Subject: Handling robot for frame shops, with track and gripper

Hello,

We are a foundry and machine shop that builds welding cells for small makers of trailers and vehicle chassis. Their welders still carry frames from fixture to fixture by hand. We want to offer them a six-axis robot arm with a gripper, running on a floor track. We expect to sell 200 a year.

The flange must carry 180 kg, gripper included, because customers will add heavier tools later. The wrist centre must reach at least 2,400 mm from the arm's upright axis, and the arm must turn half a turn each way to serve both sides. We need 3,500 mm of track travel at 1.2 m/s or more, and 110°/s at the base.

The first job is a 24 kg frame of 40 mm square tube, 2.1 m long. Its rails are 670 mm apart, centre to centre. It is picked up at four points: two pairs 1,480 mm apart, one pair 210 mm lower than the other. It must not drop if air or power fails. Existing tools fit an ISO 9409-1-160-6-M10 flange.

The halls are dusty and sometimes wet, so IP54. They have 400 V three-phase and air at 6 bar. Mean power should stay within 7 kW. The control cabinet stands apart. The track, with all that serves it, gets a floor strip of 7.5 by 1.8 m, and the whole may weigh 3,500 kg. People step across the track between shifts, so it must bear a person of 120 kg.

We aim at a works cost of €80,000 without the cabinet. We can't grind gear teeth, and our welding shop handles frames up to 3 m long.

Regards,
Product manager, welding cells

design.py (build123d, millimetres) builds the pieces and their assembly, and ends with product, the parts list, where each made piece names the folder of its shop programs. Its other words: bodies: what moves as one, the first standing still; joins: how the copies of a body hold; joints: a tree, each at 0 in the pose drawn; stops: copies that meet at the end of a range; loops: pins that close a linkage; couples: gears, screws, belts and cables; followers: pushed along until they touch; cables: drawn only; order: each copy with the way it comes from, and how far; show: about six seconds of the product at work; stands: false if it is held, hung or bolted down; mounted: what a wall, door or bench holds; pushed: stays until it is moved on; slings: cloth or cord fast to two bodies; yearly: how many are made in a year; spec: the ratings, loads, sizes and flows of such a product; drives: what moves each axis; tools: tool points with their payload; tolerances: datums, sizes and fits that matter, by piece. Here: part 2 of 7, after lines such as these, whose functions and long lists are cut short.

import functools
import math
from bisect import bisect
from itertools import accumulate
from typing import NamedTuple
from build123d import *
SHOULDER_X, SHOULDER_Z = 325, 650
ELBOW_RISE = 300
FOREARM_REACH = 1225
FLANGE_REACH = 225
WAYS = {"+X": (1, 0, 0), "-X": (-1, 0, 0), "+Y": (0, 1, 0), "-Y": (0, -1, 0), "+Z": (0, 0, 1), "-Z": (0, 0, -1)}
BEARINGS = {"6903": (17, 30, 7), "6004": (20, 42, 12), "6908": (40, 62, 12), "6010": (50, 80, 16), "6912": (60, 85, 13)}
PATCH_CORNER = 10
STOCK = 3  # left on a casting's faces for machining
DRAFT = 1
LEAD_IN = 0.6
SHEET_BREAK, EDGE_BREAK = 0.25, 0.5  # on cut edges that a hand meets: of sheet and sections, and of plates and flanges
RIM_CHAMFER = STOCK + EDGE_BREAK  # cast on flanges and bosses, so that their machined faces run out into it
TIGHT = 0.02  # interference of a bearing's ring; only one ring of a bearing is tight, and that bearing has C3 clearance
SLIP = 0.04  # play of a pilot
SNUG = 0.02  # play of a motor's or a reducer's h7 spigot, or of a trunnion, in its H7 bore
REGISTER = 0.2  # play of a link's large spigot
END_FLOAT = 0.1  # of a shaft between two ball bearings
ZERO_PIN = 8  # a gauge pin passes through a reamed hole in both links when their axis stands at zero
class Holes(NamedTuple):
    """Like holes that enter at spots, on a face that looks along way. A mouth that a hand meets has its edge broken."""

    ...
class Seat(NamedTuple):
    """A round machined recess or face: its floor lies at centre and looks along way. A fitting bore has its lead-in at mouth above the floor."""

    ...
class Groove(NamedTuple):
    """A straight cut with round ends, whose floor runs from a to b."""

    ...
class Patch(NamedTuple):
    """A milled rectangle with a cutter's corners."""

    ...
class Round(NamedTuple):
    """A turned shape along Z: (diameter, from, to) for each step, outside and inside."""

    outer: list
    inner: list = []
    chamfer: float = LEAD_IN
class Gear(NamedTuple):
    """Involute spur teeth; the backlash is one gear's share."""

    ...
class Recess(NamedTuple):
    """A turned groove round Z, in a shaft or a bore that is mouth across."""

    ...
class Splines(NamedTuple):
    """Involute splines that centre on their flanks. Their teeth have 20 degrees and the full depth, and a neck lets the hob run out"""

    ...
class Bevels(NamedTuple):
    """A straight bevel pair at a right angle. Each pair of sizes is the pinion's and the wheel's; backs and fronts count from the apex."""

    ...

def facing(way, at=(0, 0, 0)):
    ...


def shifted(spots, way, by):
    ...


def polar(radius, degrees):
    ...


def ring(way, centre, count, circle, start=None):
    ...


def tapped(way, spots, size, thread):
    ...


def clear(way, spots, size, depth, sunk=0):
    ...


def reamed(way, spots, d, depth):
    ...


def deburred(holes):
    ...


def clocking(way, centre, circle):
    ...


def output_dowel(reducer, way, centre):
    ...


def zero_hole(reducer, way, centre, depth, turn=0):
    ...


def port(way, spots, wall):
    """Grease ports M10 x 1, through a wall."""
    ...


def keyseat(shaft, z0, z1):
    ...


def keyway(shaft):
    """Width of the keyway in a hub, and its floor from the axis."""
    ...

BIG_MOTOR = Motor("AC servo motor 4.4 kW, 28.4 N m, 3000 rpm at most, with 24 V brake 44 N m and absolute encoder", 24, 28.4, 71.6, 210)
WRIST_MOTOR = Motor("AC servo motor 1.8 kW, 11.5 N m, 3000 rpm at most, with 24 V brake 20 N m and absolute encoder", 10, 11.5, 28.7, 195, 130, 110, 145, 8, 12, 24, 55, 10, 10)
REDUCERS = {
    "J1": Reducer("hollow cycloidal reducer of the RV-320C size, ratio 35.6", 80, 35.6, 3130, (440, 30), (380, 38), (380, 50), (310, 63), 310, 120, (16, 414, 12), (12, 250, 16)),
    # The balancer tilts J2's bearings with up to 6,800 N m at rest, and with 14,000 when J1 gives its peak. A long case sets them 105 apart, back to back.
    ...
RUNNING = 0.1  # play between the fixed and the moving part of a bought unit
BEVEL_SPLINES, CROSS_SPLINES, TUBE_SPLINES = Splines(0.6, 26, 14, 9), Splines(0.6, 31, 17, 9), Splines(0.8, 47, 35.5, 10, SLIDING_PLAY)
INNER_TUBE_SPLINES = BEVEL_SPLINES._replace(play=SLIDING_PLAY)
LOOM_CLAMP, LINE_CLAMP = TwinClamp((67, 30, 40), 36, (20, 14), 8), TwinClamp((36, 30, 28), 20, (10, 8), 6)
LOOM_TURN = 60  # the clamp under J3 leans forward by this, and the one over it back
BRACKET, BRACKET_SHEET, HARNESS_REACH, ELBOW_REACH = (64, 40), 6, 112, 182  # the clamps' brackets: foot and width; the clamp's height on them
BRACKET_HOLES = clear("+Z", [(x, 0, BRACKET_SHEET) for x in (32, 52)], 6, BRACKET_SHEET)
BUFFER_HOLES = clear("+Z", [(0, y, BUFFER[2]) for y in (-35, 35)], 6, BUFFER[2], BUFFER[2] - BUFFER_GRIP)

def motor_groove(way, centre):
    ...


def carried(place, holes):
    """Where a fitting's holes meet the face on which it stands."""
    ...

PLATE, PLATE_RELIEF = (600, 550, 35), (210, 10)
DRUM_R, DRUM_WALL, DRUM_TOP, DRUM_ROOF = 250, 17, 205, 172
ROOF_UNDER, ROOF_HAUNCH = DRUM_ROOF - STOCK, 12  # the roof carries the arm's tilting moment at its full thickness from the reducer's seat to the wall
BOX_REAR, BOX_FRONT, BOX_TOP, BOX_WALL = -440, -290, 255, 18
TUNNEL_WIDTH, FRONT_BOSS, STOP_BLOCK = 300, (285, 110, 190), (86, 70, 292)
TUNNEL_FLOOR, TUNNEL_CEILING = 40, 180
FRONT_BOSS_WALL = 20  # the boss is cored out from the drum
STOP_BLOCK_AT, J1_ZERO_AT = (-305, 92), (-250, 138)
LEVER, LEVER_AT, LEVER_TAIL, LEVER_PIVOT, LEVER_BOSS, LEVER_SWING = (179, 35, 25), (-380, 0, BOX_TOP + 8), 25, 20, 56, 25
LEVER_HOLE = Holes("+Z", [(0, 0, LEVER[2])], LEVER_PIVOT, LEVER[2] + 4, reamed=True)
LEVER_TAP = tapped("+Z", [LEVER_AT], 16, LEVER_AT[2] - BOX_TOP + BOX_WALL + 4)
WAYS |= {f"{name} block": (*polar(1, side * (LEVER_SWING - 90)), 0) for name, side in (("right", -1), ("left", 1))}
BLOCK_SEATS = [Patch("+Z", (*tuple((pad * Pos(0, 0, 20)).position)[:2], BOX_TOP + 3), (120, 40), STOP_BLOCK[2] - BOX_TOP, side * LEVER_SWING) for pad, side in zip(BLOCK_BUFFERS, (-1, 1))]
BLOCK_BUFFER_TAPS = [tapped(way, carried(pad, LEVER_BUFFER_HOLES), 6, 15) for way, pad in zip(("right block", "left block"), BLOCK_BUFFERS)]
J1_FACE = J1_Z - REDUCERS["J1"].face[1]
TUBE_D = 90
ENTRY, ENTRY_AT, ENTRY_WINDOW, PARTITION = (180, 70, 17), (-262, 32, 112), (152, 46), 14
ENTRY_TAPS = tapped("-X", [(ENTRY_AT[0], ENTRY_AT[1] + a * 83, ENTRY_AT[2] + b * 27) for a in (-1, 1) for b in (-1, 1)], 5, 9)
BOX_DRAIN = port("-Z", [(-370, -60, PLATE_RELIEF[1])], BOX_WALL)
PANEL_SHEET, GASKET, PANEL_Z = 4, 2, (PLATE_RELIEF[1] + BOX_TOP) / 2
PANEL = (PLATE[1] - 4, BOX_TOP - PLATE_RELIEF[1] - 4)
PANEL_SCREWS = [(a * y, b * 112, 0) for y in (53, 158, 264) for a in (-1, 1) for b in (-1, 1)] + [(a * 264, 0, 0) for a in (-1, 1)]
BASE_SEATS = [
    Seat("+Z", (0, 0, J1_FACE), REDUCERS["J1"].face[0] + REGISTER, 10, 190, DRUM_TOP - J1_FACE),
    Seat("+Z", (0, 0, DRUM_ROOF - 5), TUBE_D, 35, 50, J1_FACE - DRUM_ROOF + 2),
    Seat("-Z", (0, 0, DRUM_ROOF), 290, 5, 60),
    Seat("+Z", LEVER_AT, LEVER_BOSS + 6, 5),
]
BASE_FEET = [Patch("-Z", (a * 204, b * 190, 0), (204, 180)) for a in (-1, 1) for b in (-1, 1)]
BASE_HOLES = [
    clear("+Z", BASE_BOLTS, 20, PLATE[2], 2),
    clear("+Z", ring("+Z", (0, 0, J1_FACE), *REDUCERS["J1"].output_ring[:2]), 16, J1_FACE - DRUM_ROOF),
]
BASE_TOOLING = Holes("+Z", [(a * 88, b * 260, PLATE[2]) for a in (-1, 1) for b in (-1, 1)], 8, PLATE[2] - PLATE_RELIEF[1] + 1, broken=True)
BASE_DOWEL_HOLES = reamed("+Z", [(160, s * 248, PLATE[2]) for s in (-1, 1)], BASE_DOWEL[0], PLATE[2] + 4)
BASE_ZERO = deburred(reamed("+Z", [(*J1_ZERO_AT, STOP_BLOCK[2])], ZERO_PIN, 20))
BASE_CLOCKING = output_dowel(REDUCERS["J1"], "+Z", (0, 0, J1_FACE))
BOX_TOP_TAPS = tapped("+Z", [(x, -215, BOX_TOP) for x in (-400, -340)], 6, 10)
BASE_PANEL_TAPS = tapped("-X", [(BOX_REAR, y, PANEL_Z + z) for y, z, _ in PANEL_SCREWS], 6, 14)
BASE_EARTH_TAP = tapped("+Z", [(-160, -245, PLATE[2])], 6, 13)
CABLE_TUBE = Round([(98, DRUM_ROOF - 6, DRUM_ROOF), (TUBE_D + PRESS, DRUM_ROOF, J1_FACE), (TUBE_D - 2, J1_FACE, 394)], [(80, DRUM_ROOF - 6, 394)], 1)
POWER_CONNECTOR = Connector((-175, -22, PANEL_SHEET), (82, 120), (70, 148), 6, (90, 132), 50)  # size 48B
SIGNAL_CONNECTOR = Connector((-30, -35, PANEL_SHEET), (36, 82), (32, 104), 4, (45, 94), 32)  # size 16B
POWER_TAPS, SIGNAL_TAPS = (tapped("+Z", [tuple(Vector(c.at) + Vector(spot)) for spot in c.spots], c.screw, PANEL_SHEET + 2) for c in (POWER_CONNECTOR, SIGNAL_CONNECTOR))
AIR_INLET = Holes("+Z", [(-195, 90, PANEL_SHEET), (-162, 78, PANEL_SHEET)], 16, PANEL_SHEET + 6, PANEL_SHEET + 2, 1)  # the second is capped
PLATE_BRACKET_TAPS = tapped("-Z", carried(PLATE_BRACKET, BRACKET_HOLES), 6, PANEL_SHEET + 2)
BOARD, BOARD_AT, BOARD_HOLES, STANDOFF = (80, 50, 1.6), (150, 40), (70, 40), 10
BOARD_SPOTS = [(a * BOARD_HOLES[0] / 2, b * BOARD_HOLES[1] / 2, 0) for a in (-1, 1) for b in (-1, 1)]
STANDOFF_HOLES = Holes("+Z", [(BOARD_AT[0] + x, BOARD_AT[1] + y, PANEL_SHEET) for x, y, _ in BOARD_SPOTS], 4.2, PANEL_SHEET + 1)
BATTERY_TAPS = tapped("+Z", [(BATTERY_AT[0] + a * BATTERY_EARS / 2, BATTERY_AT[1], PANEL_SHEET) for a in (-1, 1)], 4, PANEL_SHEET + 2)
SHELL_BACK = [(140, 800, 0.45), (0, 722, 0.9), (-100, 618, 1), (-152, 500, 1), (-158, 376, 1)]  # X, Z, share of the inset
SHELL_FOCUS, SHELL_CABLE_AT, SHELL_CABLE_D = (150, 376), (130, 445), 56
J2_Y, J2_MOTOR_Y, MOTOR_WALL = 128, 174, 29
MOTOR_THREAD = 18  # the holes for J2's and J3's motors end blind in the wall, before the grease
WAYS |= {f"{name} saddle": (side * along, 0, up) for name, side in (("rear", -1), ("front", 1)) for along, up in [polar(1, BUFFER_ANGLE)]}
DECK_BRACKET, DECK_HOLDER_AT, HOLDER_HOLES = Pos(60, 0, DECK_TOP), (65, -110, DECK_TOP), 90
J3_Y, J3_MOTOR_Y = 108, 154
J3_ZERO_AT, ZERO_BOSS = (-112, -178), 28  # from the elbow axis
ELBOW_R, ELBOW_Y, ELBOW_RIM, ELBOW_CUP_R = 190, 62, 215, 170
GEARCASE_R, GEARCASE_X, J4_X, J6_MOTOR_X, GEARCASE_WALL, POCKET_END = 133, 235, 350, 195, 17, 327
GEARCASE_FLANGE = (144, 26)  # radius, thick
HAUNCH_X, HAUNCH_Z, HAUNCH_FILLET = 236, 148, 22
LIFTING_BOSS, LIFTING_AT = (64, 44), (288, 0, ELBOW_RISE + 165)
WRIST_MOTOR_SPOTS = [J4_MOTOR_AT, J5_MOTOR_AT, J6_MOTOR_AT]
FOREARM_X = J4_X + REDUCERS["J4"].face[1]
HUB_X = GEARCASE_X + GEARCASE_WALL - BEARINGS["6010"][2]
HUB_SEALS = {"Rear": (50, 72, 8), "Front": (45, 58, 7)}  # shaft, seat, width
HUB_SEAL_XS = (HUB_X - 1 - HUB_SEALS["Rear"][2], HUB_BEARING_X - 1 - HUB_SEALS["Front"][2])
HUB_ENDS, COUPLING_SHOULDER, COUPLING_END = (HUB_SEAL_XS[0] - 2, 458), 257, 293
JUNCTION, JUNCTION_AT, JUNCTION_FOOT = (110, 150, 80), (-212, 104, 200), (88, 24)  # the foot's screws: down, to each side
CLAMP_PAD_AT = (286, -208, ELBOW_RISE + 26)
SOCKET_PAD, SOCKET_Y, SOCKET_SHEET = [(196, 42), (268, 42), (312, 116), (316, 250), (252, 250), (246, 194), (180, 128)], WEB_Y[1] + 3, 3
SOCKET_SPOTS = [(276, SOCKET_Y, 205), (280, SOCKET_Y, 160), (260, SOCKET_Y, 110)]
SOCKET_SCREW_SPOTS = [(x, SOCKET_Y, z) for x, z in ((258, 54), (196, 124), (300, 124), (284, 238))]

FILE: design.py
J3_BORES = [  # for the reducer and for its motor
    Seat("-Y", (0, J3_Y + 12, 0), REDUCERS["J3"].spigot[0], 13, 230, 12),
    Seat("-Y", (0, J3_MOTOR_Y + 1, 0), BIG_MOTOR.pilot, MOTOR_WALL + 2, 70, MOTOR_WALL + 1),
]
ELBOW_SEATS = [
    Seat("-Y", (0, J3_Y, 0), 332, 48, 256),
    *J3_BORES,
    Patch("+Y", (0, J3_MOTOR_Y, 0), (186, 186), angle=45),
    Patch("+Y", (252, SOCKET_Y, 147), (148, 216)),
    Groove("+X", *[(CLAMP_PAD_AT[0] - 25, CLAMP_PAD_AT[1] - 10, CLAMP_PAD_AT[2] + s * 62) for s in (-1, 1)], 20, 50),
    motor_groove("+Y", (0, J3_MOTOR_Y, 0)),
    Seat("+X", (J4_X, 0, ELBOW_RISE), 2 * GEARCASE_FLANGE[0] + 10, 5, 222),
    Seat("+X", (J4_X - 14, 0, ELBOW_RISE), REDUCERS["J4"].spigot[0], 15, 200, 14),
    Seat("+X", (HUB_X, 0, ELBOW_RISE), BEARINGS["6010"][1], 20, 40, BEARINGS["6010"][2]),
    Seat("+X", (HUB_SEAL_XS[0], 0, ELBOW_RISE), HUB_SEALS["Rear"][1], 10, 36, HUB_X - HUB_SEAL_XS[0]),
    *[Patch("-X", at, (132, 132)) for at in WRIST_MOTOR_SPOTS],
    *[Seat("-X", (x + 7, y, z), WRIST_MOTOR.pilot, 11, 64, 7) for x, y, z in WRIST_MOTOR_SPOTS],
]
ELBOW_HOLES = [
    tapped("-Y", ring("-Y", (0, J3_Y, 0), *REDUCERS["J3"].case_ring[:2]), 12, 24),
    tapped("+Y", ring("+Y", (0, J3_MOTOR_Y, 0), 4, BIG_MOTOR.circle, 0), 12, MOTOR_THREAD),
    tapped("+X", ring("+X", (J4_X, 0, ELBOW_RISE), *REDUCERS["J4"].case_ring[:2]), 8, 15),
    *[tapped("-X", ring("-X", at, 4, WRIST_MOTOR.circle), 8, 15) for at in WRIST_MOTOR_SPOTS],
]
J3_PORTS = port("+Y", ring("+Y", (0, J3_MOTOR_Y, 0), 2, 208, 135), MOTOR_WALL)
J4_PORTS = port("-X", [(GEARCASE_X, -82, ELBOW_RISE - 45), (GEARCASE_X, 10, ELBOW_RISE - 88)], GEARCASE_WALL)
JUNCTION_TAPS = tapped("+Y", [(JUNCTION_AT[0] + s * JUNCTION_FOOT[1], JUNCTION_AT[1], JUNCTION_AT[2] - JUNCTION_FOOT[0]) for s in (-1, 1)], 6, 14)
CLAMP_PAD_TAPS = tapped("-Y", [(CLAMP_PAD_AT[0], CLAMP_PAD_AT[1], CLAMP_PAD_AT[2] + s * HOLDER_HOLES / 2) for s in (-1, 1)], 8, 16)
SOCKET_TAPS = Holes("+Y", SOCKET_SPOTS, 20, 27, 23, 1.5)
SOCKET_PLATE_TAPS = tapped("+Y", SOCKET_SCREW_SPOTS, 5, 10)
LIFTING_TAP = tapped("+Z", [LIFTING_AT], 12, 22)
# J3's rear pad sits on a post, which reaches behind the lower arm from a cheek on the junction box's carrier
STOP_POST_AT, STOP_POST_WIDE = (-200, 0, 175), 90  # the pad's seat
STOP_POST = [(-52, 0), (52, 0), (72, -20), (80, -20), (80, 39), (56, 39), (20, 30), (-52, 30)]  # across the arm, and above the seat
STOP_CHEEK = [(-248, 110), (-170, 14), (-70, 160), (-90, 200), (-150, 215), (-248, 215)]
ELBOW_BUFFERS = [Location(facing("-Z", at)) for at in (STOP_POST_AT, (295, 0, HAUNCH_Z))]
ELBOW_BRACKET = Location(facing("-Y", (-90, ELBOW_Y, 204))) * Rot(0, 0, 180 + LOOM_TURN)
ELBOW_BUFFER_TAPS = tapped("-Z", [spot for pad in ELBOW_BUFFERS for spot in carried(pad, BUFFER_HOLES)], 6, 15)
ELBOW_BRACKET_TAPS = tapped("-Y", carried(ELBOW_BRACKET, BRACKET_HOLES), 6, 12)
ELBOW_LUG_Y = (66, 86)
J3_ZERO = deburred(reamed("-Y", [(J3_ZERO_AT[0], ELBOW_LUG_Y[0], J3_ZERO_AT[1])], ZERO_PIN, 23))
J4_ZERO = zero_hole(REDUCERS["J4"], "+X", (J4_X, 0, ELBOW_RISE), 16)

# ---------------------------------------------------------------- forearm, along its axis from the elbow
# The foundry delivers the aluminium castings solution-treated and aged (T6).
NOSE_REAR = -335  # the wrist body's flange, from the wrist centre
FOREARM_END = FOREARM_REACH + NOSE_REAR
FOREARM_R, FOREARM_WALL, FOREARM_FLANGE, FOREARM_SPIGOT = 82, 11, 24, 140
WRIST_RING, WRIST_FLANGE_R, FOREARM_TIP_R, FOREARM_FLANGE_R = (12, 182), 103, 75, 122
COLLAR, ZERO_LUG = (88, 550), (30, 140)  # radius and end; width and reach
FOREARM_SEATS = [
    Seat("-X", (FOREARM_X - 4, 0, 0), 2 * ZERO_LUG[1] + 10, 5, 210),
    Seat("-X", (FOREARM_X, 0, 0), REDUCERS["J4"].face[0] + REGISTER, 8, 46, 4),
    Seat("+X", (FOREARM_END + 6, 0, 0), 156, 5, 96),
    Seat("+X", (FOREARM_END, 0, 0), 2 * WRIST_FLANGE_R + 12, 10, FOREARM_SPIGOT - REGISTER),
]
FOREARM_BACKS = [  # the screws' washers lie on these
    Seat("+X", (FOREARM_X + FOREARM_FLANGE, 0, 0), 2 * ZERO_LUG[1] + 10, 6, 184),
    Seat("-X", (FOREARM_END - FOREARM_FLANGE, 0, 0), 2 * WRIST_FLANGE_R + 10, 6, 158),
]
FOREARM_HOLES = [
    clear("-X", ring("-X", (FOREARM_X, 0, 0), *REDUCERS["J4"].output_ring[:2]), 10, FOREARM_FLANGE),
    clear("+X", ring("+X", (FOREARM_END, 0, 0), *WRIST_RING), 10, FOREARM_FLANGE),
    output_dowel(REDUCERS["J4"], "-X", (FOREARM_X, 0, 0)),
    clocking("+X", (FOREARM_END, 0, 0), WRIST_RING[1]),
    deburred(zero_hole(REDUCERS["J4"], "-X", (FOREARM_X - 4, 0, 0), FOREARM_FLANGE + 7, 180)),
]
FOREARM_CLAMP_TAP = tapped("+Z", [(780, 0, 98)], 6, 14)

# ---------------------------------------------------------------- wrist body, from the wrist centre
NOSE_R, NOSE_HALF, J5_Y, J5_BOSS = 62, 65, -64, (106, -40)
CHEEK_BEARING_Y, CHEEK_SEAL, SLEEVE_SEAL, STUB_SEAL = 43, (60, 85, 8), (45, 62, 8), (20, 28, 6)  # the seals: shaft, seat, width
NOSE_ROWS = [(-300, -87, 87, -87, 87, 2, 0), (-255, -81, 81, -83, 83, 2.1, 0), (-222, -68, 68, -74, 74, 2.4, 0), (-185, -55, 55, -53, 53, 3, 0), (-150, -54, 54, -50, 50, 3.2, 0), (-90, -54, 54, -50, 50, 3.4, 0), (-20, -53, 53, -50, 50, 3.6, 0)]
NOSE_RIB = [(72, -16), (92, -9), (94, 0), (92, 9), (72, 16)]
SLEEVE_X, SLEEVE_D, SLEEVE_FRONT = -235, 76, -62
NOSE_SEATS = [
    Seat("-X", (NOSE_REAR, 0, 0), 2 * WRIST_FLANGE_R + 12, 5, 116),
    Seat("-X", (NOSE_REAR + 8, 0, 0), FOREARM_SPIGOT, 9, 90, 8),
    Seat("-X", (SLEEVE_X, 0, 0), 104, 30, 60),
    Seat("-X", (SLEEVE_X + 40, 0, 0), SLEEVE_D, 41, 36, 40),
    Seat("-Y", (0, J5_Y, 0), 2 * J5_BOSS[0] + 10, 5, 140),
    Seat("-Y", (0, J5_Y + 9, 0), REDUCERS["J5"].spigot[0], 10, 90, 9),
    Seat("+Y", (0, CHEEK_BEARING_Y, 0), BEARINGS["6912"][1] - TIGHT, 25, 44, NOSE_HALF - CHEEK_BEARING_Y),
]
SLEEVE_RING = (4, 89)
NOSE_HOLES = [
    tapped("-X", ring("-X", (NOSE_REAR, 0, 0), *WRIST_RING), 10, 22),
    tapped("-X", ring("-X", (SLEEVE_X, 0, 0), *SLEEVE_RING), 6, 14),
    tapped("-Y", ring("-Y", (0, J5_Y, 0), *REDUCERS["J5"].case_ring[:2]), 8, 15),
    clocking("-X", (NOSE_REAR, 0, 0), WRIST_RING[1]),
    zero_hole(REDUCERS["J5"], "-Y", (0, J5_Y, 0), 16),
]
NOSE_PORTS = port("+X", [(NOSE_R, 0, 0)], 13)
J5_BEVELS, J6_BEVELS = Bevels(2.5, (28, 35), 13, (60, 50), (39, 28)), Bevels(2, (20, 25), 10, (34, 34), (17, 17))
BEVEL_SHIM = (20, 26, 2)
SLEEVE_SHOULDER = -J5_BEVELS.backs[0] - BEARINGS["6908"][2] - END_FLOAT
SLEEVE_REAR, SLEEVE_BEARING = SLEEVE_X - 8, SLEEVE_X + 2
SLEEVE = Round([(100, SLEEVE_REAR, SLEEVE_X), (SLEEVE_D - SLIP, SLEEVE_X, SLEEVE_X + 40), (74, SLEEVE_X + 40, SLEEVE_FRONT)], [(62 - TIGHT, SLEEVE_REAR, SLEEVE_BEARING + 12), (56, SLEEVE_BEARING + 12, SLEEVE_SHOULDER), (62 - TIGHT, SLEEVE_SHOULDER, SLEEVE_FRONT)])
SLEEVE_HOLES = clear("-Z", ring("-Z", (0, 0, SLEEVE_REAR), *SLEEVE_RING), 6, 8)
# J6's stub shaft runs inside J5's: on needles close behind its pinion, and in a ball bearing between shoulders in front and two snap rings behind, which takes the thrust.
NEEDLES, STUB_BEARING, STUB_SHOULDER, J5_PINION_SEAT = (20, 26, 16), -273, -266, 38
J5_STUB_ENDS, J5_STUB_COLLAR = (-278, 4 - J5_BEVELS.fronts[0]), -247
NEEDLE_SEAT, STUB_SEAL_SEAT = J5_STUB_ENDS[1] - NEEDLES[2], STUB_SHOULDER + STUB_SEAL[2] + 1
J5_STUB = Round(  # the pinion's light press closes the needles' seat by a further 0.01, to N6
    [(TUBE_SPLINES.tip, J5_STUB_ENDS[0], J5_STUB_COLLAR), (SLEEVE_SEAL[0], J5_STUB_COLLAR, SLEEVE_BEARING), (40, SLEEVE_BEARING, -J5_BEVELS.backs[0]), (J5_PINION_SEAT + TIGHT, -J5_BEVELS.backs[0], J5_STUB_ENDS[1])],
    [(BEARINGS["6903"][1], J5_STUB_ENDS[0], STUB_SHOULDER), (STUB_SEAL[1], STUB_SHOULDER, STUB_SEAL_SEAT), (22, STUB_SEAL_SEAT, NEEDLE_SEAT), (NEEDLES[1] - TIGHT / 2, NEEDLE_SEAT, J5_STUB_ENDS[1])],
)
J5_STUB_KEY, J5_STUB_SPLINES = keyseat(J5_PINION_SEAT, -59, -41), TUBE_SPLINES.cuts(J5_STUB_ENDS[0], J5_STUB_COLLAR)
J6_STUB_ENDS, J6_STUB_SEAT = (-314, -J6_BEVELS.fronts[0] - 0.5), -278
J6_STUB = Round([(BEVEL_SPLINES.tip, J6_STUB_ENDS[0], J6_STUB_SEAT), (BEARINGS["6903"][0], J6_STUB_SEAT, STUB_SHOULDER), (NEEDLES[0], STUB_SHOULDER, -J6_BEVELS.backs[0]), (BEVEL_SPLINES.tip, -J6_BEVELS.backs[0], J6_STUB_ENDS[1])], [], 0.4)
J6_STUB_SPLINES = [INNER_TUBE_SPLINES.cuts(J6_STUB_ENDS[0], J6_STUB_SEAT), BEVEL_SPLINES.cuts(J6_STUB_ENDS[1], -J6_BEVELS.backs[0])]
J6_STUB_TAP = tapped("+Z", [(0, 0, J6_STUB_ENDS[1])], 6, 15)
SNAP_RINGS = {"Shaft": (16.4, 19.9, 1.2), "Bore": (26.2, 30.8, 1.5), "Pinion": (37, 41.6, 1.5)}  # inside, outside, thick
SHAFT_RING_GROOVE = Recess(SNAP_RINGS["Shaft"][0], STUB_BEARING - 1.3, STUB_BEARING, BEARINGS["6903"][0])
BORE_RING_GROOVE = Recess(SNAP_RINGS["Bore"][1], STUB_BEARING - 1.6, STUB_BEARING, BEARINGS["6903"][1])
# J6's thrust pulls J5's stub shaft rearward; a snap ring passes it through J5's pinion to the bearing behind.
PINION_RING_GROOVE = Recess(SNAP_RINGS["Pinion"][0], -J5_BEVELS.fronts[0], 1.6 - J5_BEVELS.fronts[0], J5_PINION_SEAT)
# A set screw holds each drive tube's rear end in the neck of its shaft. The front end slides on greased splines, clear of the stub's shoulder.
# The ends have wide mouths, which find the stub shafts when the wrist goes on, J6's first. A plain bore keeps their welds 30 from the splines.
TUBE_FLOAT, TUBE_END, TUBE_SPLINED, TUBE_SPIGOT, TUBE_SCREW_Z = 3, 66, 36, 8, 5
J5_TUBE = (50, 44, FOREARM_X, FOREARM_REACH + J5_STUB_COLLAR - TUBE_FLOAT)  # outside, bore, from, to
J6_TUBE = (25, 21, COUPLING_SHOULDER, FOREARM_REACH + J6_STUB_SEAT - TUBE_FLOAT)
J5_TUBE_END, J6_TUBE_END = (
    Round([(tube[0], 0, TUBE_END), (tube[1] - RUNNING, TUBE_END, TUBE_END + TUBE_SPIGOT)], [(splines.bore, 0, TUBE_SPLINED), (round(splines.tip + 1), TUBE_SPLINED, TUBE_END + TUBE_SPIGOT)], 2)
    for tube, splines in ((J5_TUBE, TUBE_SPLINES), (J6_TUBE, INNER_TUBE_SPLINES))
)
J5_TUBE_TAP, J6_TUBE_TAP = (tapped("+X", [(tube[0] / 2, 0, TUBE_SCREW_Z)], 4, 8) for tube in (J5_TUBE, J6_TUBE))

# ---------------------------------------------------------------- tilting housing, from the wrist centre toward the flange
CROSS_GEAR = Gear(2, 59, 121, 137)
CROSS_X = 2 * CROSS_GEAR.radius
J6_X = 160
WEDGE_X, WEDGE_ANGLE, YOKE_R = 70, 50, 98  # the wedge lets the housing fold back against the neck
CHEEK_Y, CHEEK_FLOOR, CHEEK_TOP, CHEEK_HALF, CHEEK_CORNER, GEAR_ROOM_R = NOSE_HALF + 4, 106, 136, 80, 42, 64
SIDE_Y, SIDE_THICK, SIDE_R, SIDE_TAIL = J5_Y - REDUCERS["J5"].face[1] + 4, 32, 98, 70
COVER_THICK, COVER_ROOM = 23, 14
TRUNNION_D, TRUNNION_RING, TRUNNION_TOP = 60, (4, 75), CHEEK_FLOOR + 8
CROSS_BEARINGS = (J6_BEVELS.backs[1] + BEVEL_SHIM[2], TRUNNION_TOP - BEARINGS["6004"][2])
CROSS_COLLAR = (CROSS_BEARINGS[0] + BEARINGS["6004"][2], CROSS_BEARINGS[1])  # the end screws clamp the inner rings against it
TRUNNION = Round([(TRUNNION_D - SNUG, 35, CHEEK_FLOOR), (88, CHEEK_FLOOR, TRUNNION_TOP)], [(42, 35, CROSS_COLLAR[0]), (36, CROSS_COLLAR[0], CROSS_COLLAR[1] - END_FLOAT), (42, CROSS_COLLAR[1] - END_FLOAT, TRUNNION_TOP)])
TRUNNION_HOLES = clear("+Z", ring("+Z", (0, 0, TRUNNION_TOP), *TRUNNION_RING), 6, 8)
CROSS_ENDS, CROSS_SEATS = (J6_BEVELS.fronts[1] + 0.5, CROSS_GEAR.z1 - 0.5), (J6_BEVELS.backs[1] + 0.5, TRUNNION_TOP - 0.5)
CROSS_SHAFT = Round([(BEVEL_SPLINES.tip, CROSS_ENDS[0], CROSS_SEATS[0]), (20, CROSS_SEATS[0], CROSS_COLLAR[0]), (25, *CROSS_COLLAR), (20, CROSS_COLLAR[1], CROSS_SEATS[1]), (CROSS_SPLINES.tip, CROSS_SEATS[1], CROSS_ENDS[1])], [], 0.5)
CROSS_SHAFT_SPLINES = [splines.cuts(end, seat) for splines, end, seat in zip((BEVEL_SPLINES, CROSS_SPLINES), CROSS_ENDS, CROSS_SEATS)]
CROSS_SHAFT_TAPS = [tapped("-Z", [(0, 0, CROSS_ENDS[0])], 6, 15), tapped("+Z", [(0, 0, CROSS_ENDS[1])], 8, 19)]
CROSS_GEAR_BLANK = Round([(27, TRUNNION_TOP, CROSS_GEAR.z0), (CROSS_GEAR.tip, CROSS_GEAR.z0, CROSS_GEAR.z1)], [(CROSS_SPLINES.bore, TRUNNION_TOP, CROSS_GEAR.z1)])
COVER_SPOTS = [(x, s * z) for x, z in ((-66, 30), (59, 66), (184, 30)) for s in (-1, 1)]
# J5's torque passes from the side plate into the housing by friction: the faces are bare and dry, and each screw is drawn to 60 kN
SIDE_SCREW, SIDE_SINK = 12, (26, 13.5)
SIDE_BOLTS = [(x, s * z) for x, z in ((141, 15), (121, 35), (141, 55)) for s in (-1, 1)]
SIDE_DOWEL, SIDE_DOWEL_X = (12, 32), 124  # it locates the side plate on the housing
WAYS |= {f"{name} wedge": (-across, 0, side * along) for name, side in (("upper", 1), ("lower", -1)) for along, across in [polar(1, WEDGE_ANGLE)]}
J6_PORTS = [port(way, shifted([(CROSS_X, 0, 0)], way, polar(CROSS_X - WEDGE_X, WEDGE_ANGLE)[1]), 10) for way in ("upper wedge", "lower wedge")]
YOKE_SEATS = [
    Seat("+X", (J6_X, 0, 0), 2 * YOKE_R + 2, 5, 136),
    Patch("+Y", (CROSS_X / 2, CHEEK_TOP, 0), (CROSS_X + 2 * CHEEK_HALF + 12, 2 * CHEEK_HALF + 12)),
    Patch("-Y", (132, SIDE_Y, 0), (80, 2 * SIDE_TAIL + 16)),
    Seat("+X", (J6_X - 9, 0, 0), REDUCERS["J6"].spigot[0], 10, 50, 9),
    *[Seat("+Y", (x, CHEEK_FLOOR, 0), 92, 5, 50) for x in (0, CROSS_X)],
    *[Seat("+Y", (x, y, 0), TRUNNION_D, CHEEK_FLOOR + 1 - y, 20, CHEEK_FLOOR - y) for x, y in ((0, CHEEK_Y - 1), (CROSS_X, 33))],
]
YOKE_HOLES = [
    tapped("+X", ring("+X", (J6_X, 0, 0), *REDUCERS["J6"].case_ring[:2]), 8, 15)._replace(depth=18),  # they end short of the wedge
    *[tapped("+Y", ring("+Y", (x, CHEEK_FLOOR, 0), *TRUNNION_RING), 6, 14) for x in (0, CROSS_X)],
    tapped("+Y", [(x, CHEEK_TOP, z) for x, z in COVER_SPOTS], 6, 14),
    tapped("-Y", [(x, SIDE_Y, z) for x, z in SIDE_BOLTS], SIDE_SCREW, 27),
    reamed("-Y", [(SIDE_DOWEL_X, SIDE_Y, 0)], SIDE_DOWEL[0], SIDE_DOWEL[1] / 2 + 2),
    zero_hole(REDUCERS["J6"], "+X", (J6_X, 0, 0), 16),
]
SIDE_SEATS = [Patch("+Y", (32, SIDE_Y, 0), (276, 210)), Seat("+Y", (0, SIDE_Y - 4, 0), REDUCERS["J5"].face[0] + REGISTER, 5, 0, 4), Seat("+Y", (0, SIDE_Y - 7, 0), 62, 3.5)]
COVER_FACE = Patch("-Y", (CROSS_X / 2, CHEEK_TOP, 0), (CROSS_X + 2 * CHEEK_HALF + 12, 2 * CHEEK_HALF + 12))
SIDE_HOLES = [  # the counterbores take washers
    clear("-Y", ring("-Y", (0, SIDE_Y - SIDE_THICK, 0), *REDUCERS["J5"].output_ring[:2]), 12, SIDE_THICK)._replace(sink=SIDE_SINK),
    clear("-Y", [(x, SIDE_Y - SIDE_THICK, z) for x, z in SIDE_BOLTS], SIDE_SCREW, SIDE_THICK)._replace(sink=SIDE_SINK),
    reamed("-Y", [(SIDE_DOWEL_X, SIDE_Y - SIDE_THICK, 0)], SIDE_DOWEL[0], SIDE_THICK + 3),
    zero_hole(REDUCERS["J5"], "-Y", (0, SIDE_Y - SIDE_THICK, 0), SIDE_THICK + 3),
    output_dowel(REDUCERS["J5"], "+Y", (0, SIDE_Y - 4, 0)),
]
SIDE_PORT = port("-Y", [(0, SIDE_Y - SIDE_THICK, 0)], SIDE_THICK - 7)
COVER_HOLES = clear("+Y", [(x, CHEEK_TOP + COVER_THICK, z) for x, z in COVER_SPOTS], 6, COVER_THICK, 14)
COVER_PORTS = port("+Y", [(CROSS_X / 2, CHEEK_TOP + COVER_THICK, s * 22) for s in (-1, 1)], COVER_THICK - COVER_ROOM)
FLANGE_X = J6_X + REDUCERS["J6"].face[1]
FLANGE_RING, FLANGE_D, FLANGE_PILOT, FLANGE_RECESS, FLANGE_DOWEL = (6, 160), 200, 100, 8, (10, 30)  # ISO 9409-1-160-6-M10
FLANGE_FLOOR, FLANGE_TURN = FLANGE_REACH - FLANGE_RECESS, 90
FLANGE_CAP = (50, 7)  # it shuts the grease in
TOOL_FLANGE = Round([(FLANGE_D, FLANGE_X - 4, FLANGE_REACH)], [(REDUCERS["J6"].face[0] + REGISTER, FLANGE_X - 4, FLANGE_X), (FLANGE_CAP[0], FLANGE_X, FLANGE_FLOOR), (FLANGE_PILOT, FLANGE_FLOOR, FLANGE_REACH)])
FLANGE_PIN_AT = (*polar(FLANGE_RING[1] / 2, 0), FLANGE_REACH)
FLANGE_HOLES = [
    clear("+Z", ring("+Z", (0, 0, FLANGE_FLOOR), *REDUCERS["J6"].output_ring[:2]), 8, 13, 8),
    tapped("+Z", ring("+Z", (0, 0, FLANGE_REACH), *FLANGE_RING), 10, 28),
    reamed("+Z", [FLANGE_PIN_AT], FLANGE_DOWEL[0], FLANGE_DOWEL[1] / 2 + 1),
    zero_hole(REDUCERS["J6"], "+Z", (0, 0, FLANGE_REACH), 28, -FLANGE_TURN),
    output_dowel(REDUCERS["J6"], "-Z", (0, 0, FLANGE_X)),
]

# ---------------------------------------------------------------- gripper, from the tool face; X along its beam
ADAPTER_THICK, PROFILE, PROFILE_PORTS = 25, 80, 20
ADAPTER_BACK = -ADAPTER_THICK - 10
ADAPTER = Round([(FLANGE_D, ADAPTER_BACK, 0), (FLANGE_PILOT - SLIP, 0, FLANGE_RECESS - 1)], [(40, ADAPTER_BACK, FLANGE_RECESS - 1)], 1)
ADAPTER_CHANNEL = Patch("-Z", (0, 0, -ADAPTER_THICK), (230, PROFILE + 0.4), 11)  # it keys the beam against J6's torque
BEAM_Z = -ADAPTER_THICK - PROFILE / 2
GRIP_SPAN, RAIL_HALF, HIGH_Z, LOW_Z, WORK_TUBE, WORK_WALL = (-690, 790), 335, -270, -480, 40, 2
HANGER, CLAMP_BACK = (80, 190, 20), 32
CLAMP_MOUNT_Z = BEAM_Z - (HIGH_Z + LOW_Z) / 2
HANGER_REACH = (HIGH_Z - LOW_Z) / 2
CROSS_BEAM_HALF = RAIL_HALF - CLAMP_BACK - HANGER[2]
BEAM_BOLTS, BEAM_PLATE = [(x, s * PROFILE_PORTS) for x in (-62, -36, 36, 62) for s in (-1, 1)], (180, PROFILE, 15)
BEAM_PLATE_HOLES = clear("+Z", [(x, y, BEAM_PLATE[2]) for x, y in BEAM_BOLTS], 8, BEAM_PLATE[2])
ADAPTER_HOLES = [
    clear("-Z", ring("-Z", (0, 0, ADAPTER_BACK), *FLANGE_RING), 10, -ADAPTER_BACK, 21),
    tapped("-Z", [(x, y, -ADAPTER_THICK) for x, y in BEAM_BOLTS], 8, 17),
    reamed("-Z", [(*FLANGE_PIN_AT[:2], -ADAPTER_THICK)], 10, ADAPTER_THICK + 3),
    clear("-Z", [(x, -y, ADAPTER_BACK) for x, y, _ in FLANGE_HOLES[3].spots], ZERO_PIN, -ADAPTER_BACK),
]

PORT_SPOTS = [(a * PROFILE_PORTS, b * PROFILE_PORTS) for a in (-1, 1) for b in (-1, 1)]
MAIN_BEAM_ENDS = (GRIP_SPAN[0] + PROFILE / 2, GRIP_SPAN[1] - PROFILE / 2)
VALVE, VALVE_X, VALVE_EARS, BEAM_CLAMP_X = (130, 70, 60), -560, 156, 190
SLOT_NUT_TAP = tapped("+Z", [(0, 0, -0.5)], 6, 10)  # from the profile's face
# A steel plate clamps the main beam into the adapter's channel. The cross beams' screws are sunk through the thin skin, and bear on the solid core.
MAIN_BEAM_HOLES = [
    clear("-Z", [(x, y, -PROFILE / 2) for x, y in BEAM_BOLTS], 8, PROFILE),
    *[tapped(way, [(x, y, z) for y, z in PORT_SPOTS], 8, 24) for way, x in zip(("-X", "+X"), MAIN_BEAM_ENDS)],
]
CROSS_BEAM_HOLES = [
    deburred(clear("+Y", [(x, PROFILE / 2, z) for x, z in PORT_SPOTS], 8, PROFILE, 12)),
    *[tapped(way, [(s * CROSS_BEAM_HALF, y, z) for y, z in PORT_SPOTS], 8, 24) for way, s in (("-X", -1), ("+X", 1))],
]
HANGER_HOLES = [
    clear("+Z", [(x, y, HANGER[2]) for x, y in PORT_SPOTS], 8, HANGER[2], 9),
    clear("+Z", [(0, HANGER_REACH + s * 25, HANGER[2]) for s in (-1, 1)], 10, HANGER[2]),
]
CLAMP_TAPS = tapped("-Y", [(0, -CLAMP_BACK, CLAMP_MOUNT_Z + s * 25) for s in (-1, 1)], 10, 18)
JAW_PIVOT, JAW_WIDTH, JAW_OPENING, JAW_PAD = (46, 78), 26, 75, (40, 20, 10)
# When the toggle locks, each pad is squeezed by a tenth and presses with some 2 kN. Pins in two anvils enter a hole and a slot in one of the frame's rails
JAW_SQUEEZE, LOCATOR, LOCATOR_PLAY, LOCATED = 1, (10, 28), 0.2, (0, 2)
ANVIL_HOLE = reamed("-Z", [(0, 0, WORK_TUBE / 2)], LOCATOR[0], LOCATOR[1] / 2 + 1)
CLAMP_SPOTS = [(x, s * RAIL_HALF, z) for x, z in zip(GRIP_SPAN, (HIGH_Z, LOW_Z)) for s in (-1, 1)]
# The workpiece: a cranked ladder frame with a portal across it.
WORK_ENDS, CRANK_X, CRANK_ANGLE, CRANK_R = (-1240, 850), -235, 38, 120
RUNG_SPOTS = [(-1050, HIGH_Z), (-480, HIGH_Z), (200, LOW_Z), (690, LOW_Z)]
PORTAL_X, PORTAL_HALF, PORTAL_DROP = -140, 810, 250


# ---------------------------------------------------------------- lofted bodies
def section(x, y0, y1, z0, z1, n, mid, slope, side):
    """The outline across X at x: y0 to y1 wide at height mid, z0 to z1 high. n: 2 an ellipse, 3 full, 6 nearly square; (above, below) if they differ. Both halves lean in from mid by slope, the draft."""
    y, half, edges = (y0 + y1) / 2, (y1 - y0) / 2, []
    for high, power in zip((z1 - mid, z0 - mid), n if isinstance(n, tuple) else (n, n)):
        if abs(high) < 1e-6:
            edges.append(Edge.make_line((x, y1, mid), (x, y0, mid)))
            continue
        lean = min(slope * abs(high), 0.6 * half)
        turns = [k * math.pi / 400 for k in range(401)]
        rise = [abs(math.sin(t)) ** (2 / power) if 0 < k < 400 else 0 for k, t in enumerate(turns)]
        fine = [Vector(x, y + (half - lean * r) * math.copysign(abs(math.cos(t)) ** (2 / power), math.cos(t)), mid + high * r) for t, r in zip(turns, rise)]
        run = [0, *accumulate((b - a).length for a, b in zip(fine, fine[1:]))]
        spots = [(bisect(run, s := run[-1] * k / 12) - 1, s) for k in range(1, 12)]
        points = [fine[0], *(fine[i] + (fine[i + 1] - fine[i]) * ((s - run[i]) / (run[i + 1] - run[i])) for i, s in spots), fine[-1]]
        ways = [Vector(0, -lean, way * high).normalized() * (run[-1] / 12) for way in (1, -1)]
        edges.append(Edge.make_spline(points, ways, parameters=list(range(13)), scale=False))
    return Wire([edges[side < 0], Edge.make_line((x, y0, mid), (x, y1, mid))] if side else edges)


def rounded(s, depth, how):
    """Rows that close the end s over depth: a "dome", a barrel about "y" or "z" (which narrows at its tip, for draft), or "flat" with an edge of that radius."""
    x, y0, y1, z0, z1, n, mid = s
    y, out = (y0 + y1) / 2, []
    for f in (0.12, 0.2, 0.3, 0.4, 0.5, 0.6, 0.7, 0.8, 0.87, 0.93, 0.97, 0.99, 1):
        fy, fz = {"dome": (f, f), "y": (1, f), "z": (f, 1 - (1 - f) ** 4 * 1.3), "flat": (1, 1)}[how]
        edge = abs(depth) * (1 - f) * (how == "flat")
        out.append((x + depth * (1 - math.sqrt(1 - f * f)), y + (y0 - y) * fy + edge, y + (y1 - y) * fy - edge, mid + (z0 - mid) * fz + edge, mid + (z1 - mid) * fz - edge, n, mid))
    return out


def even(rows):
    """Rows at even steps, on curves that pass through the given ones and never overshoot them: a loft through uneven sections bulges."""
    flat = [(*r[:5], *(r[5] if isinstance(r[5], tuple) else (r[5], r[5])), r[6]) for r in rows]
    steps = [math.hypot(b[0] - a[0], max(abs(v - u) for u, v in zip(a[1:5], b[1:5]))) for a, b in zip(flat, flat[1:])]
    rates = [[(v - u) / h for u, v in zip(a, b)] for a, b, h in zip(flat, flat[1:], steps)]
    slopes = [rates[0], *([2 * p * q / (p + q) if p * q > 0 else 0 for p, q in zip(a, b)] for a, b in zip(rates, rates[1:])), rates[-1]]
    out, count = [], min(max(round(sum(steps) / 15), 20), 40)
    for i in range(count):
        s, k = i * sum(steps) / (count - 1), 0
        while k < len(steps) - 1 and s > steps[k]:
            s, k = s - steps[k], k + 1
        t, h = s / steps[k], steps[k]
        r = [(1 + 2 * t) * (1 - t) ** 2 * a + t * (1 - t) ** 2 * h * p + t * t * (3 - 2 * t) * b + t * t * (t - 1) * h * q for a, b, p, q in zip(flat[k], flat[k + 1], slopes[k], slopes[k + 1])]
        out.append((*r[:5], (r[5], r[6]), r[7]))
    return out


def laid(rows, wall, start, end, past):
    rows = [(*r[:5], r[5] if len(r) > 5 else 2.5, r[6] if len(r) > 6 else (r[3] + r[4]) / 2) for r in rows]
    if wall:
        slope = lambda k, i: (rows[min(k + 1, len(rows) - 1)][i] - rows[max(k - 1, 0)][i]) / (rows[min(k + 1, len(rows) - 1)][0] - rows[max(k - 1, 0)][0])
        rows = [(r[0], *(r[i] + wall * math.hypot(1, slope(k, i)) * (1 if i % 2 else -1) for i in range(1, 5)), *r[5:]) for k, r in enumerate(rows)]
    for way, how in ((1, start), (-1, end)):
        first, rest = (rows[0], rows[1:]) if way > 0 else (rows[-1], rows[-2::-1])
        first = (first[0] + way * (wall if how else -past * bool(wall)), *first[1:])
        rows = ((rounded(first, way * max(how[0] - wall, 1), how[1]) if how else [first]) + rest)[::way]
    return even(rows)


def body(rows, wall=0.0, start=None, end=None, side=0, past=1.0, draft=1.5, at=Plane.XY):
    """A smooth solid along X through rows (x, y0, y1, z0, z1, n, mid); n and mid may be left off; mid = z0 (a flat bottom) is for solid bodies with square or dome ends only.
    start, end: (depth, "dome", "y", "z" or "flat") closes that end inside the first or last x, round or with an edge radius, and the next row lies further in than depth; None cuts it square and leaves it open.
    With wall: the room inside, which runs past an open end. side: 1 or -1 gives only what lies above or below mid; a room then reaches 1 past it, so that a half shell is the one less the other. at: where X, Y and Z lie."""
    rows = [(*r[:6], r[6] - side * bool(wall)) for r in laid(rows, wall, start, end, past)]
    near = [(rows[max(k - 1, 0)], rows[min(k + 1, len(rows) - 1)]) for k in range(len(rows))]
    steep = [min(math.hypot(1, max(abs(b[1] - a[1]), abs(b[2] - a[2])) / (b[0] - a[0])), 4) for a, b in near]
    return Solid.make_loft([at * section(*r, math.tan(math.radians(draft)) * s, side) for r, s in zip(rows, steep)])


# ---------------------------------------------------------------- features; each works on the part being built
CUT = Mode.SUBTRACT


def disc(plane, d, z0, z1, bore=0, mode=Mode.ADD):
    with BuildSketch(plane.offset(z0)) as outline:
        Circle(d / 2)
        if bore:
            Circle(bore / 2, mode=CUT)
    extrude(outline.sketch, amount=z1 - z0, mode=mode)


def slab(plane, size, z0, z1, corner=0, at=(0, 0), angle=0, mode=Mode.ADD, taper=0):
    with BuildSketch(plane.offset(z0)) as outline:
        with Locations(at):
            RectangleRounded(*size, corner, rotation=angle) if corner else Rectangle(*size, rotation=angle)
    extrude(outline.sketch, amount=z1 - z0, taper=taper, mode=mode)


def outline_of(plane, points, corner=0):
    turn = sum(a[0] * b[1] - b[0] * a[1] for a, b in zip(points, [*points[1:], points[0]]))
    with BuildSketch(plane) as outline:
        Polygon(*(points if turn > 0 else points[::-1]), align=None)
        if corner:
            fillet(outline.vertices(), corner)
    return outline.sketch


def prism(plane, points, z0, z1, corner=0, mode=Mode.ADD, taper=0):
    extrude(outline_of(plane.offset(z0), points, corner), amount=z1 - z0, taper=taper, mode=mode)


def lug(plane, points, reach, corner):
    """It stands across a casting's parting, and draws to both sides."""
    extrude(outline_of(plane, points, corner), amount=reach, both=True, taper=DRAFT)


def spun(plane, points, corner=0, mode=Mode.ADD):
    """Revolves (radius, height) points about the plane's normal."""
    half = Plane(plane.origin, x_dir=plane.x_dir, z_dir=-plane.y_dir)
    revolve(outline_of(half, points, corner), Axis(plane.origin, plane.z_dir), mode=mode)


def stepped(steps):
    return [(d / 2, z) for d, z0, z1 in steps for z in (z0, z1)]


def half_section(shape):
    """The corners of a turned shape, up its outside and down its bore, with every outer edge chamfered."""
    points = stepped(shape.outer) + stepped(shape.inner or [(0, shape.outer[0][1], shape.outer[-1][2])])[::-1]
    out = []
    for a, b, c in zip([points[-1], *points], points, [*points[1:], points[0]]):
        back, on = Vector(a) - Vector(b), Vector(c) - Vector(b)
        size = min(shape.chamfer, 0.45 * back.length, 0.45 * on.length)
        if b[0] and size >= 0.3 and on.cross(back).Z > 0:
            out += [tuple(Vector(b) + side.normalized() * size)[:2] for side in (back, on)]
        else:
            out.append(b)
    return out


def drill(*sets):
    for h in sets:
        core, tip = h.drill / 2, -h.depth - 0.3 * h.drill
        points = [(0, 1), (0, tip), (core, -h.depth)]
        if h.thread:
            points += [(core, -h.thread), (h.d / 2, -h.thread)]
        if h.sink:
            points += [(h.d / 2, -h.sink[1]), (h.sink[0] / 2, -h.sink[1])]
        if h.broken:
            points += [(points[-1][0], -EDGE_BREAK), (points[-1][0] + 2 * EDGE_BREAK, EDGE_BREAK)]
        with BuildPart(mode=Mode.PRIVATE) as tool:
            spun(Plane.XY, [*points, (points[-1][0], 1)])
        add([tool.part.moved(Location(facing(h.way, spot))) for spot in h.spots], mode=CUT)


def mill(*cuts):
    for cut in cuts:
        if isinstance(cut, Seat):
            disc(facing(cut.way, cut.centre), cut.d, 0, cut.depth, cut.bore, CUT)
            if cut.mouth:
                edge = cut.d / 2 + LEAD_IN
                spun(facing(cut.way, cut.centre).offset(cut.mouth), [(edge - 2, -2), (edge + 0.3, 0.3), (edge - 2, 0.3)], mode=CUT)
        elif isinstance(cut, Patch):
            slab(facing(cut.way, cut.centre), cut.size, 0, cut.depth, PATCH_CORNER, angle=cut.angle, mode=CUT)
        else:
            plane = facing(cut.way, cut.a)
            with BuildSketch(plane) as slot:
                run = plane.to_local_coords(Vector(cut.b))
                SlotCenterPoint((run.X / 2, run.Y / 2), (run.X, run.Y), cut.width)
            extrude(slot.sketch, amount=cut.depth, mode=CUT)


def broach(shaft, z0, z1):
    """Splines, or the keyway for a shaft of that size."""
    if isinstance(shaft, Splines):
        prism(Plane.XY, spline_outline(shaft), z0 - 1, z1 + 1, mode=CUT)
    else:
        wide, floor = keyway(shaft)
        slab(Plane.XY, (floor, wide), z0 - 1, z1 + 1, at=(floor / 2, 0), mode=CUT)


def tooth_gap(gear):
    """For involute teeth of 20 degrees: the base, root and top radius of a gap, and its half angle at any radius."""
    base = gear.radius * math.cos(math.radians(20))
    roll = lambda r: math.degrees(math.tan(a := math.acos(min(1, base / r))) - a)
    half = lambda r: 90 / gear.teeth + math.degrees(gear.backlash / 2 / gear.radius) - roll(gear.radius) + roll(r)
    return base, gear.radius - 1.25 * gear.module, gear.tip / 2 + 0.3, half


def spline_outline(splines):
    """The section of the broach; a groove lies on +X."""
    *_, half = tooth_gap(splines.teeth(0, 0)._replace(backlash=0))
    radii = [splines.bore / 2 - 0.05, (splines.bore + splines.tip) / 4, splines.tip / 2 + 0.15]
    return [polar(r, 360 * k / splines.count + side * (180 / splines.count - half(r))) for k in range(splines.count) for side in (-1, 1) for r in radii[::-side]]


def hob(gear):
    """Cuts the gaps; a tooth stands on +X."""
    base, root, top, half = tooth_gap(gear)
    start = max(base, root)
    radii = [start + (top - start) * (k / 5) ** 1.5 for k in range(6)]
    with BuildSketch() as gap:
        with BuildLine():
            for side in (-1, 1):
                Spline(*[polar(r, side * half(r)) for r in radii])
                if root < start:
                    Line(polar(root, side * half(root)), polar(start, side * half(start)))
            Line(polar(root, -half(root)), polar(root, half(root)))
            Line(polar(top, -half(top)), polar(top, half(top)))
        make_face()
    cutter = Solid.extrude(gap.face().moved(Pos(0, 0, gear.z0)), (0, 0, gear.z1 - gear.z0))
    add([cutter.moved(Rot(0, 0, 360 * (k + 0.5) / gear.teeth)) for k in range(gear.teeth)], mode=CUT)


def in_mesh(gear, other, toward, turned=0):
    """The angle at which other meshes with gear, when it stands in that direction from it."""
    return toward + 180 + 180 / other.teeth - (turned - toward) * gear.teeth / other.teeth


def bent_strip(plane, corners, thickness, radii, z0, z1):
    """Sheet that follows corners along its middle, with an inside radius at each bend."""
    with BuildSketch(plane.offset(z0)) as strip:
        with BuildLine() as middle:
            Polyline(*corners)
            for corner, radius in zip(corners[1:], radii):
                fillet(middle.vertices().sort_by_distance(Vector(corner))[0], radius + thickness / 2)
        trace(middle.line, line_width=thickness)
    extrude(strip.sketch, amount=z1 - z0, dir=plane.z_dir)


def break_strip_edges(strip, thickness):
    """The cut edges of a bent strip that runs along Y: both ends, and the narrow faces between them."""
    faces = strip.faces().filter_by(GeomType.PLANE)
    cut = [face for face in faces if abs(face.normal_at().Y) > 0.5 or math.isclose(min(edge.length for edge in face.outer_wire().edges()), thickness)]
    chamfer(list({edge: None for face in cut for edge in face.edges()}), SHEET_BREAK)


def cut_plate(size, z0, z1, corner, at=(0, 0), broken=EDGE_BREAK):
    """A plate with the edges of both faces broken."""
    with BuildPart() as plate:
        slab(Plane.XY, size, z0, z1, corner, at)
        chamfer(plate.edges().filter_by(Plane.XY), broken)
    return plate.part


def cast_pad(face, size, height, corner, angle=0, taper=0):
    """A pad under a machined face, with stock and a chamfered rim."""
    with BuildPart() as pad:
        slab(face, size, -height, STOCK, corner, angle=angle, taper=taper)
        chamfer(pad.faces().sort_by(Axis(face.origin, face.z_dir))[-1].edges(), RIM_CHAMFER)
    return pad.part


def recess(cut):
    edge = cut.mouth / 2 + math.copysign(cut.corner + 0.5, cut.mouth - cut.d)
    spun(Plane.XY, [(cut.d / 2, cut.z0), (edge, cut.z0), (edge, cut.z1), (cut.d / 2, cut.z1)], cut.corner, CUT)


def turned_piece(shape, *cuts):
    with BuildPart() as piece:
        spun(Plane.XY, half_section(shape))
        for cut in cuts:
            {Holes: drill, Recess: recess, Gear: hob}.get(type(cut), mill)(cut)
    return piece.part


def gear_piece(blank, gear, shaft=0, holes=None):
    with BuildPart() as piece:
        spun(Plane.XY, half_section(blank))
        if shaft:
            broach(shaft, blank.outer[0][1], blank.outer[-1][2])
        if holes:
            drill(holes)
        hob(gear)
    return piece.part


def machined(casting, cuts, holes):
    with BuildPart() as piece:
        add(casting)
        mill(*cuts)
        drill(*holes)
    return piece.part


SIDE = facing("-Y")  # sketches in X and Z; its normal points to -Y
ACROSS = facing("+Y")  # round features about Y
ALONG = facing("+X")  # sketches in Y and Z


# ---------------------------------------------------------------- base
@functools.cache
def base_casting():
    under = PLATE_RELIEF[1]
    with BuildPart() as base:
        slab(Plane.XY, PLATE[:2], under, PLATE[2], 12, taper=DRAFT)
        for foot in BASE_FEET:
            x, y = ((size + PLATE_RELIEF[0]) / 4 for size in PLATE[:2])
            slab(Plane.XY, [(size - PLATE_RELIEF[0]) / 2 - 2 for size in PLATE[:2]], under, -STOCK, 12, (math.copysign(x, foot.centre[0]), math.copysign(y, foot.centre[1])), taper=DRAFT)
        spun(Plane.XY, [(0, 20), (DRUM_R + 6, 20), (DRUM_R + 6, PLATE[2]), (DRUM_R, PLATE[2] + 8), (DRUM_R - 4, DRUM_TOP - 6), (DRUM_R - 10, DRUM_TOP), (0, DRUM_TOP)])
        slab(Plane.XY, (120, FRONT_BOSS[1]), 20, FRONT_BOSS[2], 20, (FRONT_BOSS[0] - 58, 0), taper=DRAFT)
        slab(Plane.XY, (200, TUNNEL_WIDTH), 20, DRUM_TOP - 5, 14, (BOX_FRONT + 70, 0), taper=DRAFT)
        with BuildPart() as box:
            slab(Plane.XY, (2 * (BOX_FRONT - BOX_REAR), PLATE[1] + 8), under, BOX_TOP, at=(BOX_REAR, 0), taper=DRAFT)
            split(bisect_by=ALONG.offset(BOX_REAR))
            fillet([e for e in box.edges() if e.center().X > BOX_REAR + 1 and e.center().Z > under + 1], 8)
        for side in (-1, 1):
            slab(Plane.XY, STOP_BLOCK[:2], DRUM_TOP - 20, STOP_BLOCK[2], 10, (STOP_BLOCK_AT[0], side * STOP_BLOCK_AT[1]), taper=3)
        spun(facing("+Z", LEVER_AT), [(0, -12), (LEVER_BOSS / 2, -12), (LEVER_BOSS / 2, -EDGE_BREAK), (LEVER_BOSS / 2 - RIM_CHAMFER, STOCK), (0, STOCK)])
        prism(Plane.XY, [(J1_ZERO_AT[0] + x, J1_ZERO_AT[1] + y) for x, y in ((-54, -34), (-6, -34), (18, -2), (18, 16), (-54, 16))], 20, STOP_BLOCK[2], 10, taper=DRAFT)
        inside = DRUM_R - DRUM_WALL
        spun(Plane.XY, [(0, -10), (inside, -10), (inside - 4, ROOF_UNDER - ROOF_HAUNCH), (inside - 4 - ROOF_HAUNCH, ROOF_UNDER), (0, ROOF_UNDER)], mode=CUT)
        slab(Plane.XY, (120, FRONT_BOSS[1] - 2 * FRONT_BOSS_WALL), -10, ROOF_UNDER, 12, (FRONT_BOSS[0] - FRONT_BOSS_WALL - 58, 0), mode=CUT, taper=DRAFT)
        slab(ALONG, (PLATE[1] - 2 * BOX_WALL - 4, BOX_TOP - under - 2 * BOX_WALL), BOX_REAR - 1, BOX_FRONT - 14, 14, (0, PANEL_Z), mode=CUT)
        for x0, x1, top in ((BOX_REAR, ENTRY_AT[0], TUNNEL_CEILING), (ENTRY_AT[0] + PARTITION, -150, ROOF_UNDER)):
            slab(ALONG, (TUNNEL_WIDTH - 40, top - TUNNEL_FLOOR), x0, x1, 14, (0, (top + TUNNEL_FLOOR) / 2), mode=CUT)
        slab(facing("+X", ENTRY_AT), ENTRY_WINDOW, 0, PARTITION, 10, mode=CUT)
        disc(Plane.XY, TUBE_D - 2 * STOCK, 0, DRUM_TOP, mode=CUT)
        disc(Plane.XY, REDUCERS["J1"].face[0] - 2 * STOCK, J1_FACE + STOCK, DRUM_TOP, mode=CUT)
        disc(Plane.XY, 200, J1_FACE - 3, DRUM_TOP, mode=CUT)
    return base.part


def make_base():
    return machined(base_casting(), BASE_SEATS + BASE_FEET + BLOCK_SEATS, [*BASE_HOLES, BASE_TOOLING, BASE_PANEL_TAPS, LEVER_TAP, BASE_EARTH_TAP, BASE_DOWEL_HOLES, BASE_CLOCKING, BASE_ZERO, BOX_TOP_TAPS, ENTRY_TAPS, BOX_DRAIN, *BLOCK_BUFFER_TAPS])


def make_stop_lever():
    with BuildPart() as lever:
        slab(Plane.XY, LEVER[:2], 0, LEVER[2], at=(LEVER[0] / 2 - LEVER_TAIL, 0))
        drill(LEVER_HOLE)
    return lever.part


def make_connector_plate():
    with BuildPart() as plate:
        add(cut_plate(PANEL, 0, PANEL_SHEET, 6, broken=SHEET_BREAK))
        for connector in (POWER_CONNECTOR, SIGNAL_CONNECTOR):
            slab(Plane.XY, connector.window, 0, PANEL_SHEET, 3, connector.at[:2], mode=CUT)
        drill(clear("-Z", PANEL_SCREWS, 6, PANEL_SHEET), POWER_TAPS, SIGNAL_TAPS, BATTERY_TAPS, AIR_INLET, STANDOFF_HOLES, PLATE_BRACKET_TAPS)
    return plate.part


def bracket_strip(reach):
    middle = BRACKET_SHEET / 2
    return [(BRACKET[0], middle), (middle, middle), (middle, reach + 18)], BRACKET_SHEET, [8]


def bracket_tap(reach):
    return tapped("-X", [(0, 0, reach)], LOOM_CLAMP.screw, BRACKET_SHEET + 3)


def make_bracket(reach):
    with BuildPart() as bracket:
        bent_strip(SIDE, *bracket_strip(reach), -BRACKET[1] / 2, BRACKET[1] / 2)
        drill(BRACKET_HOLES, bracket_tap(reach))
    return bracket.part


GASKET_WINDOW = (PANEL[0] - 36, PANEL[1] - 34)


def make_plate_gasket():
    with BuildPart() as gasket:
        slab(Plane.XY, PANEL, 0, GASKET, 6)
        slab(Plane.XY, GASKET_WINDOW, 0, GASKET, 14, mode=CUT)
        drill(clear("-Z", PANEL_SCREWS, 6, GASKET))
    return gasket.part


BOARD_HOLE = 3.2


def make_battery_board():
    with BuildPart() as board:
        slab(Plane.XY, BOARD[:2], 0, BOARD[2])
        with Locations(*BOARD_SPOTS):
            Hole(BOARD_HOLE / 2)
    return board.part


def make_cable_tube():
    return turned_piece(CABLE_TUBE)


# ---------------------------------------------------------------- head
def shell_loft(levels, wall=0):
    """The shoulder housing: a ring round the axis that sweeps back and down to the deck, and rounds off outward."""
    wires = []
    for y, radius, inset in levels:
        bottom, front = SHELL_FOCUS[1] + wall, SHOULDER_X + radius - wall - 58
        points = [(front, bottom), (front + 8, 480)] + [(SHOULDER_X + x, SHOULDER_Z + z) for x, z in (polar(radius - wall, a) for a in (-28, 0, 28, 56, 84, 108))]
        for x, z, share in SHELL_BACK:
            way = (Vector(SHELL_FOCUS) - Vector(x, z)).normalized() * (inset * share + wall)
            points.append((x + way.X, max(z + way.Y, bottom)))
        curve = [Vector(x, y - wall, z) for x, z in points]
        wires.append(Wire([Edge.make_spline(curve, parameters=[0, 1.1, 2, 3, 4, 5, 6, 6.9, 8.2, 9.8, 11.3, 12.6, 13.9]), Edge.make_line(curve[-1], curve[0])]))
    return Solid.make_loft(wires)
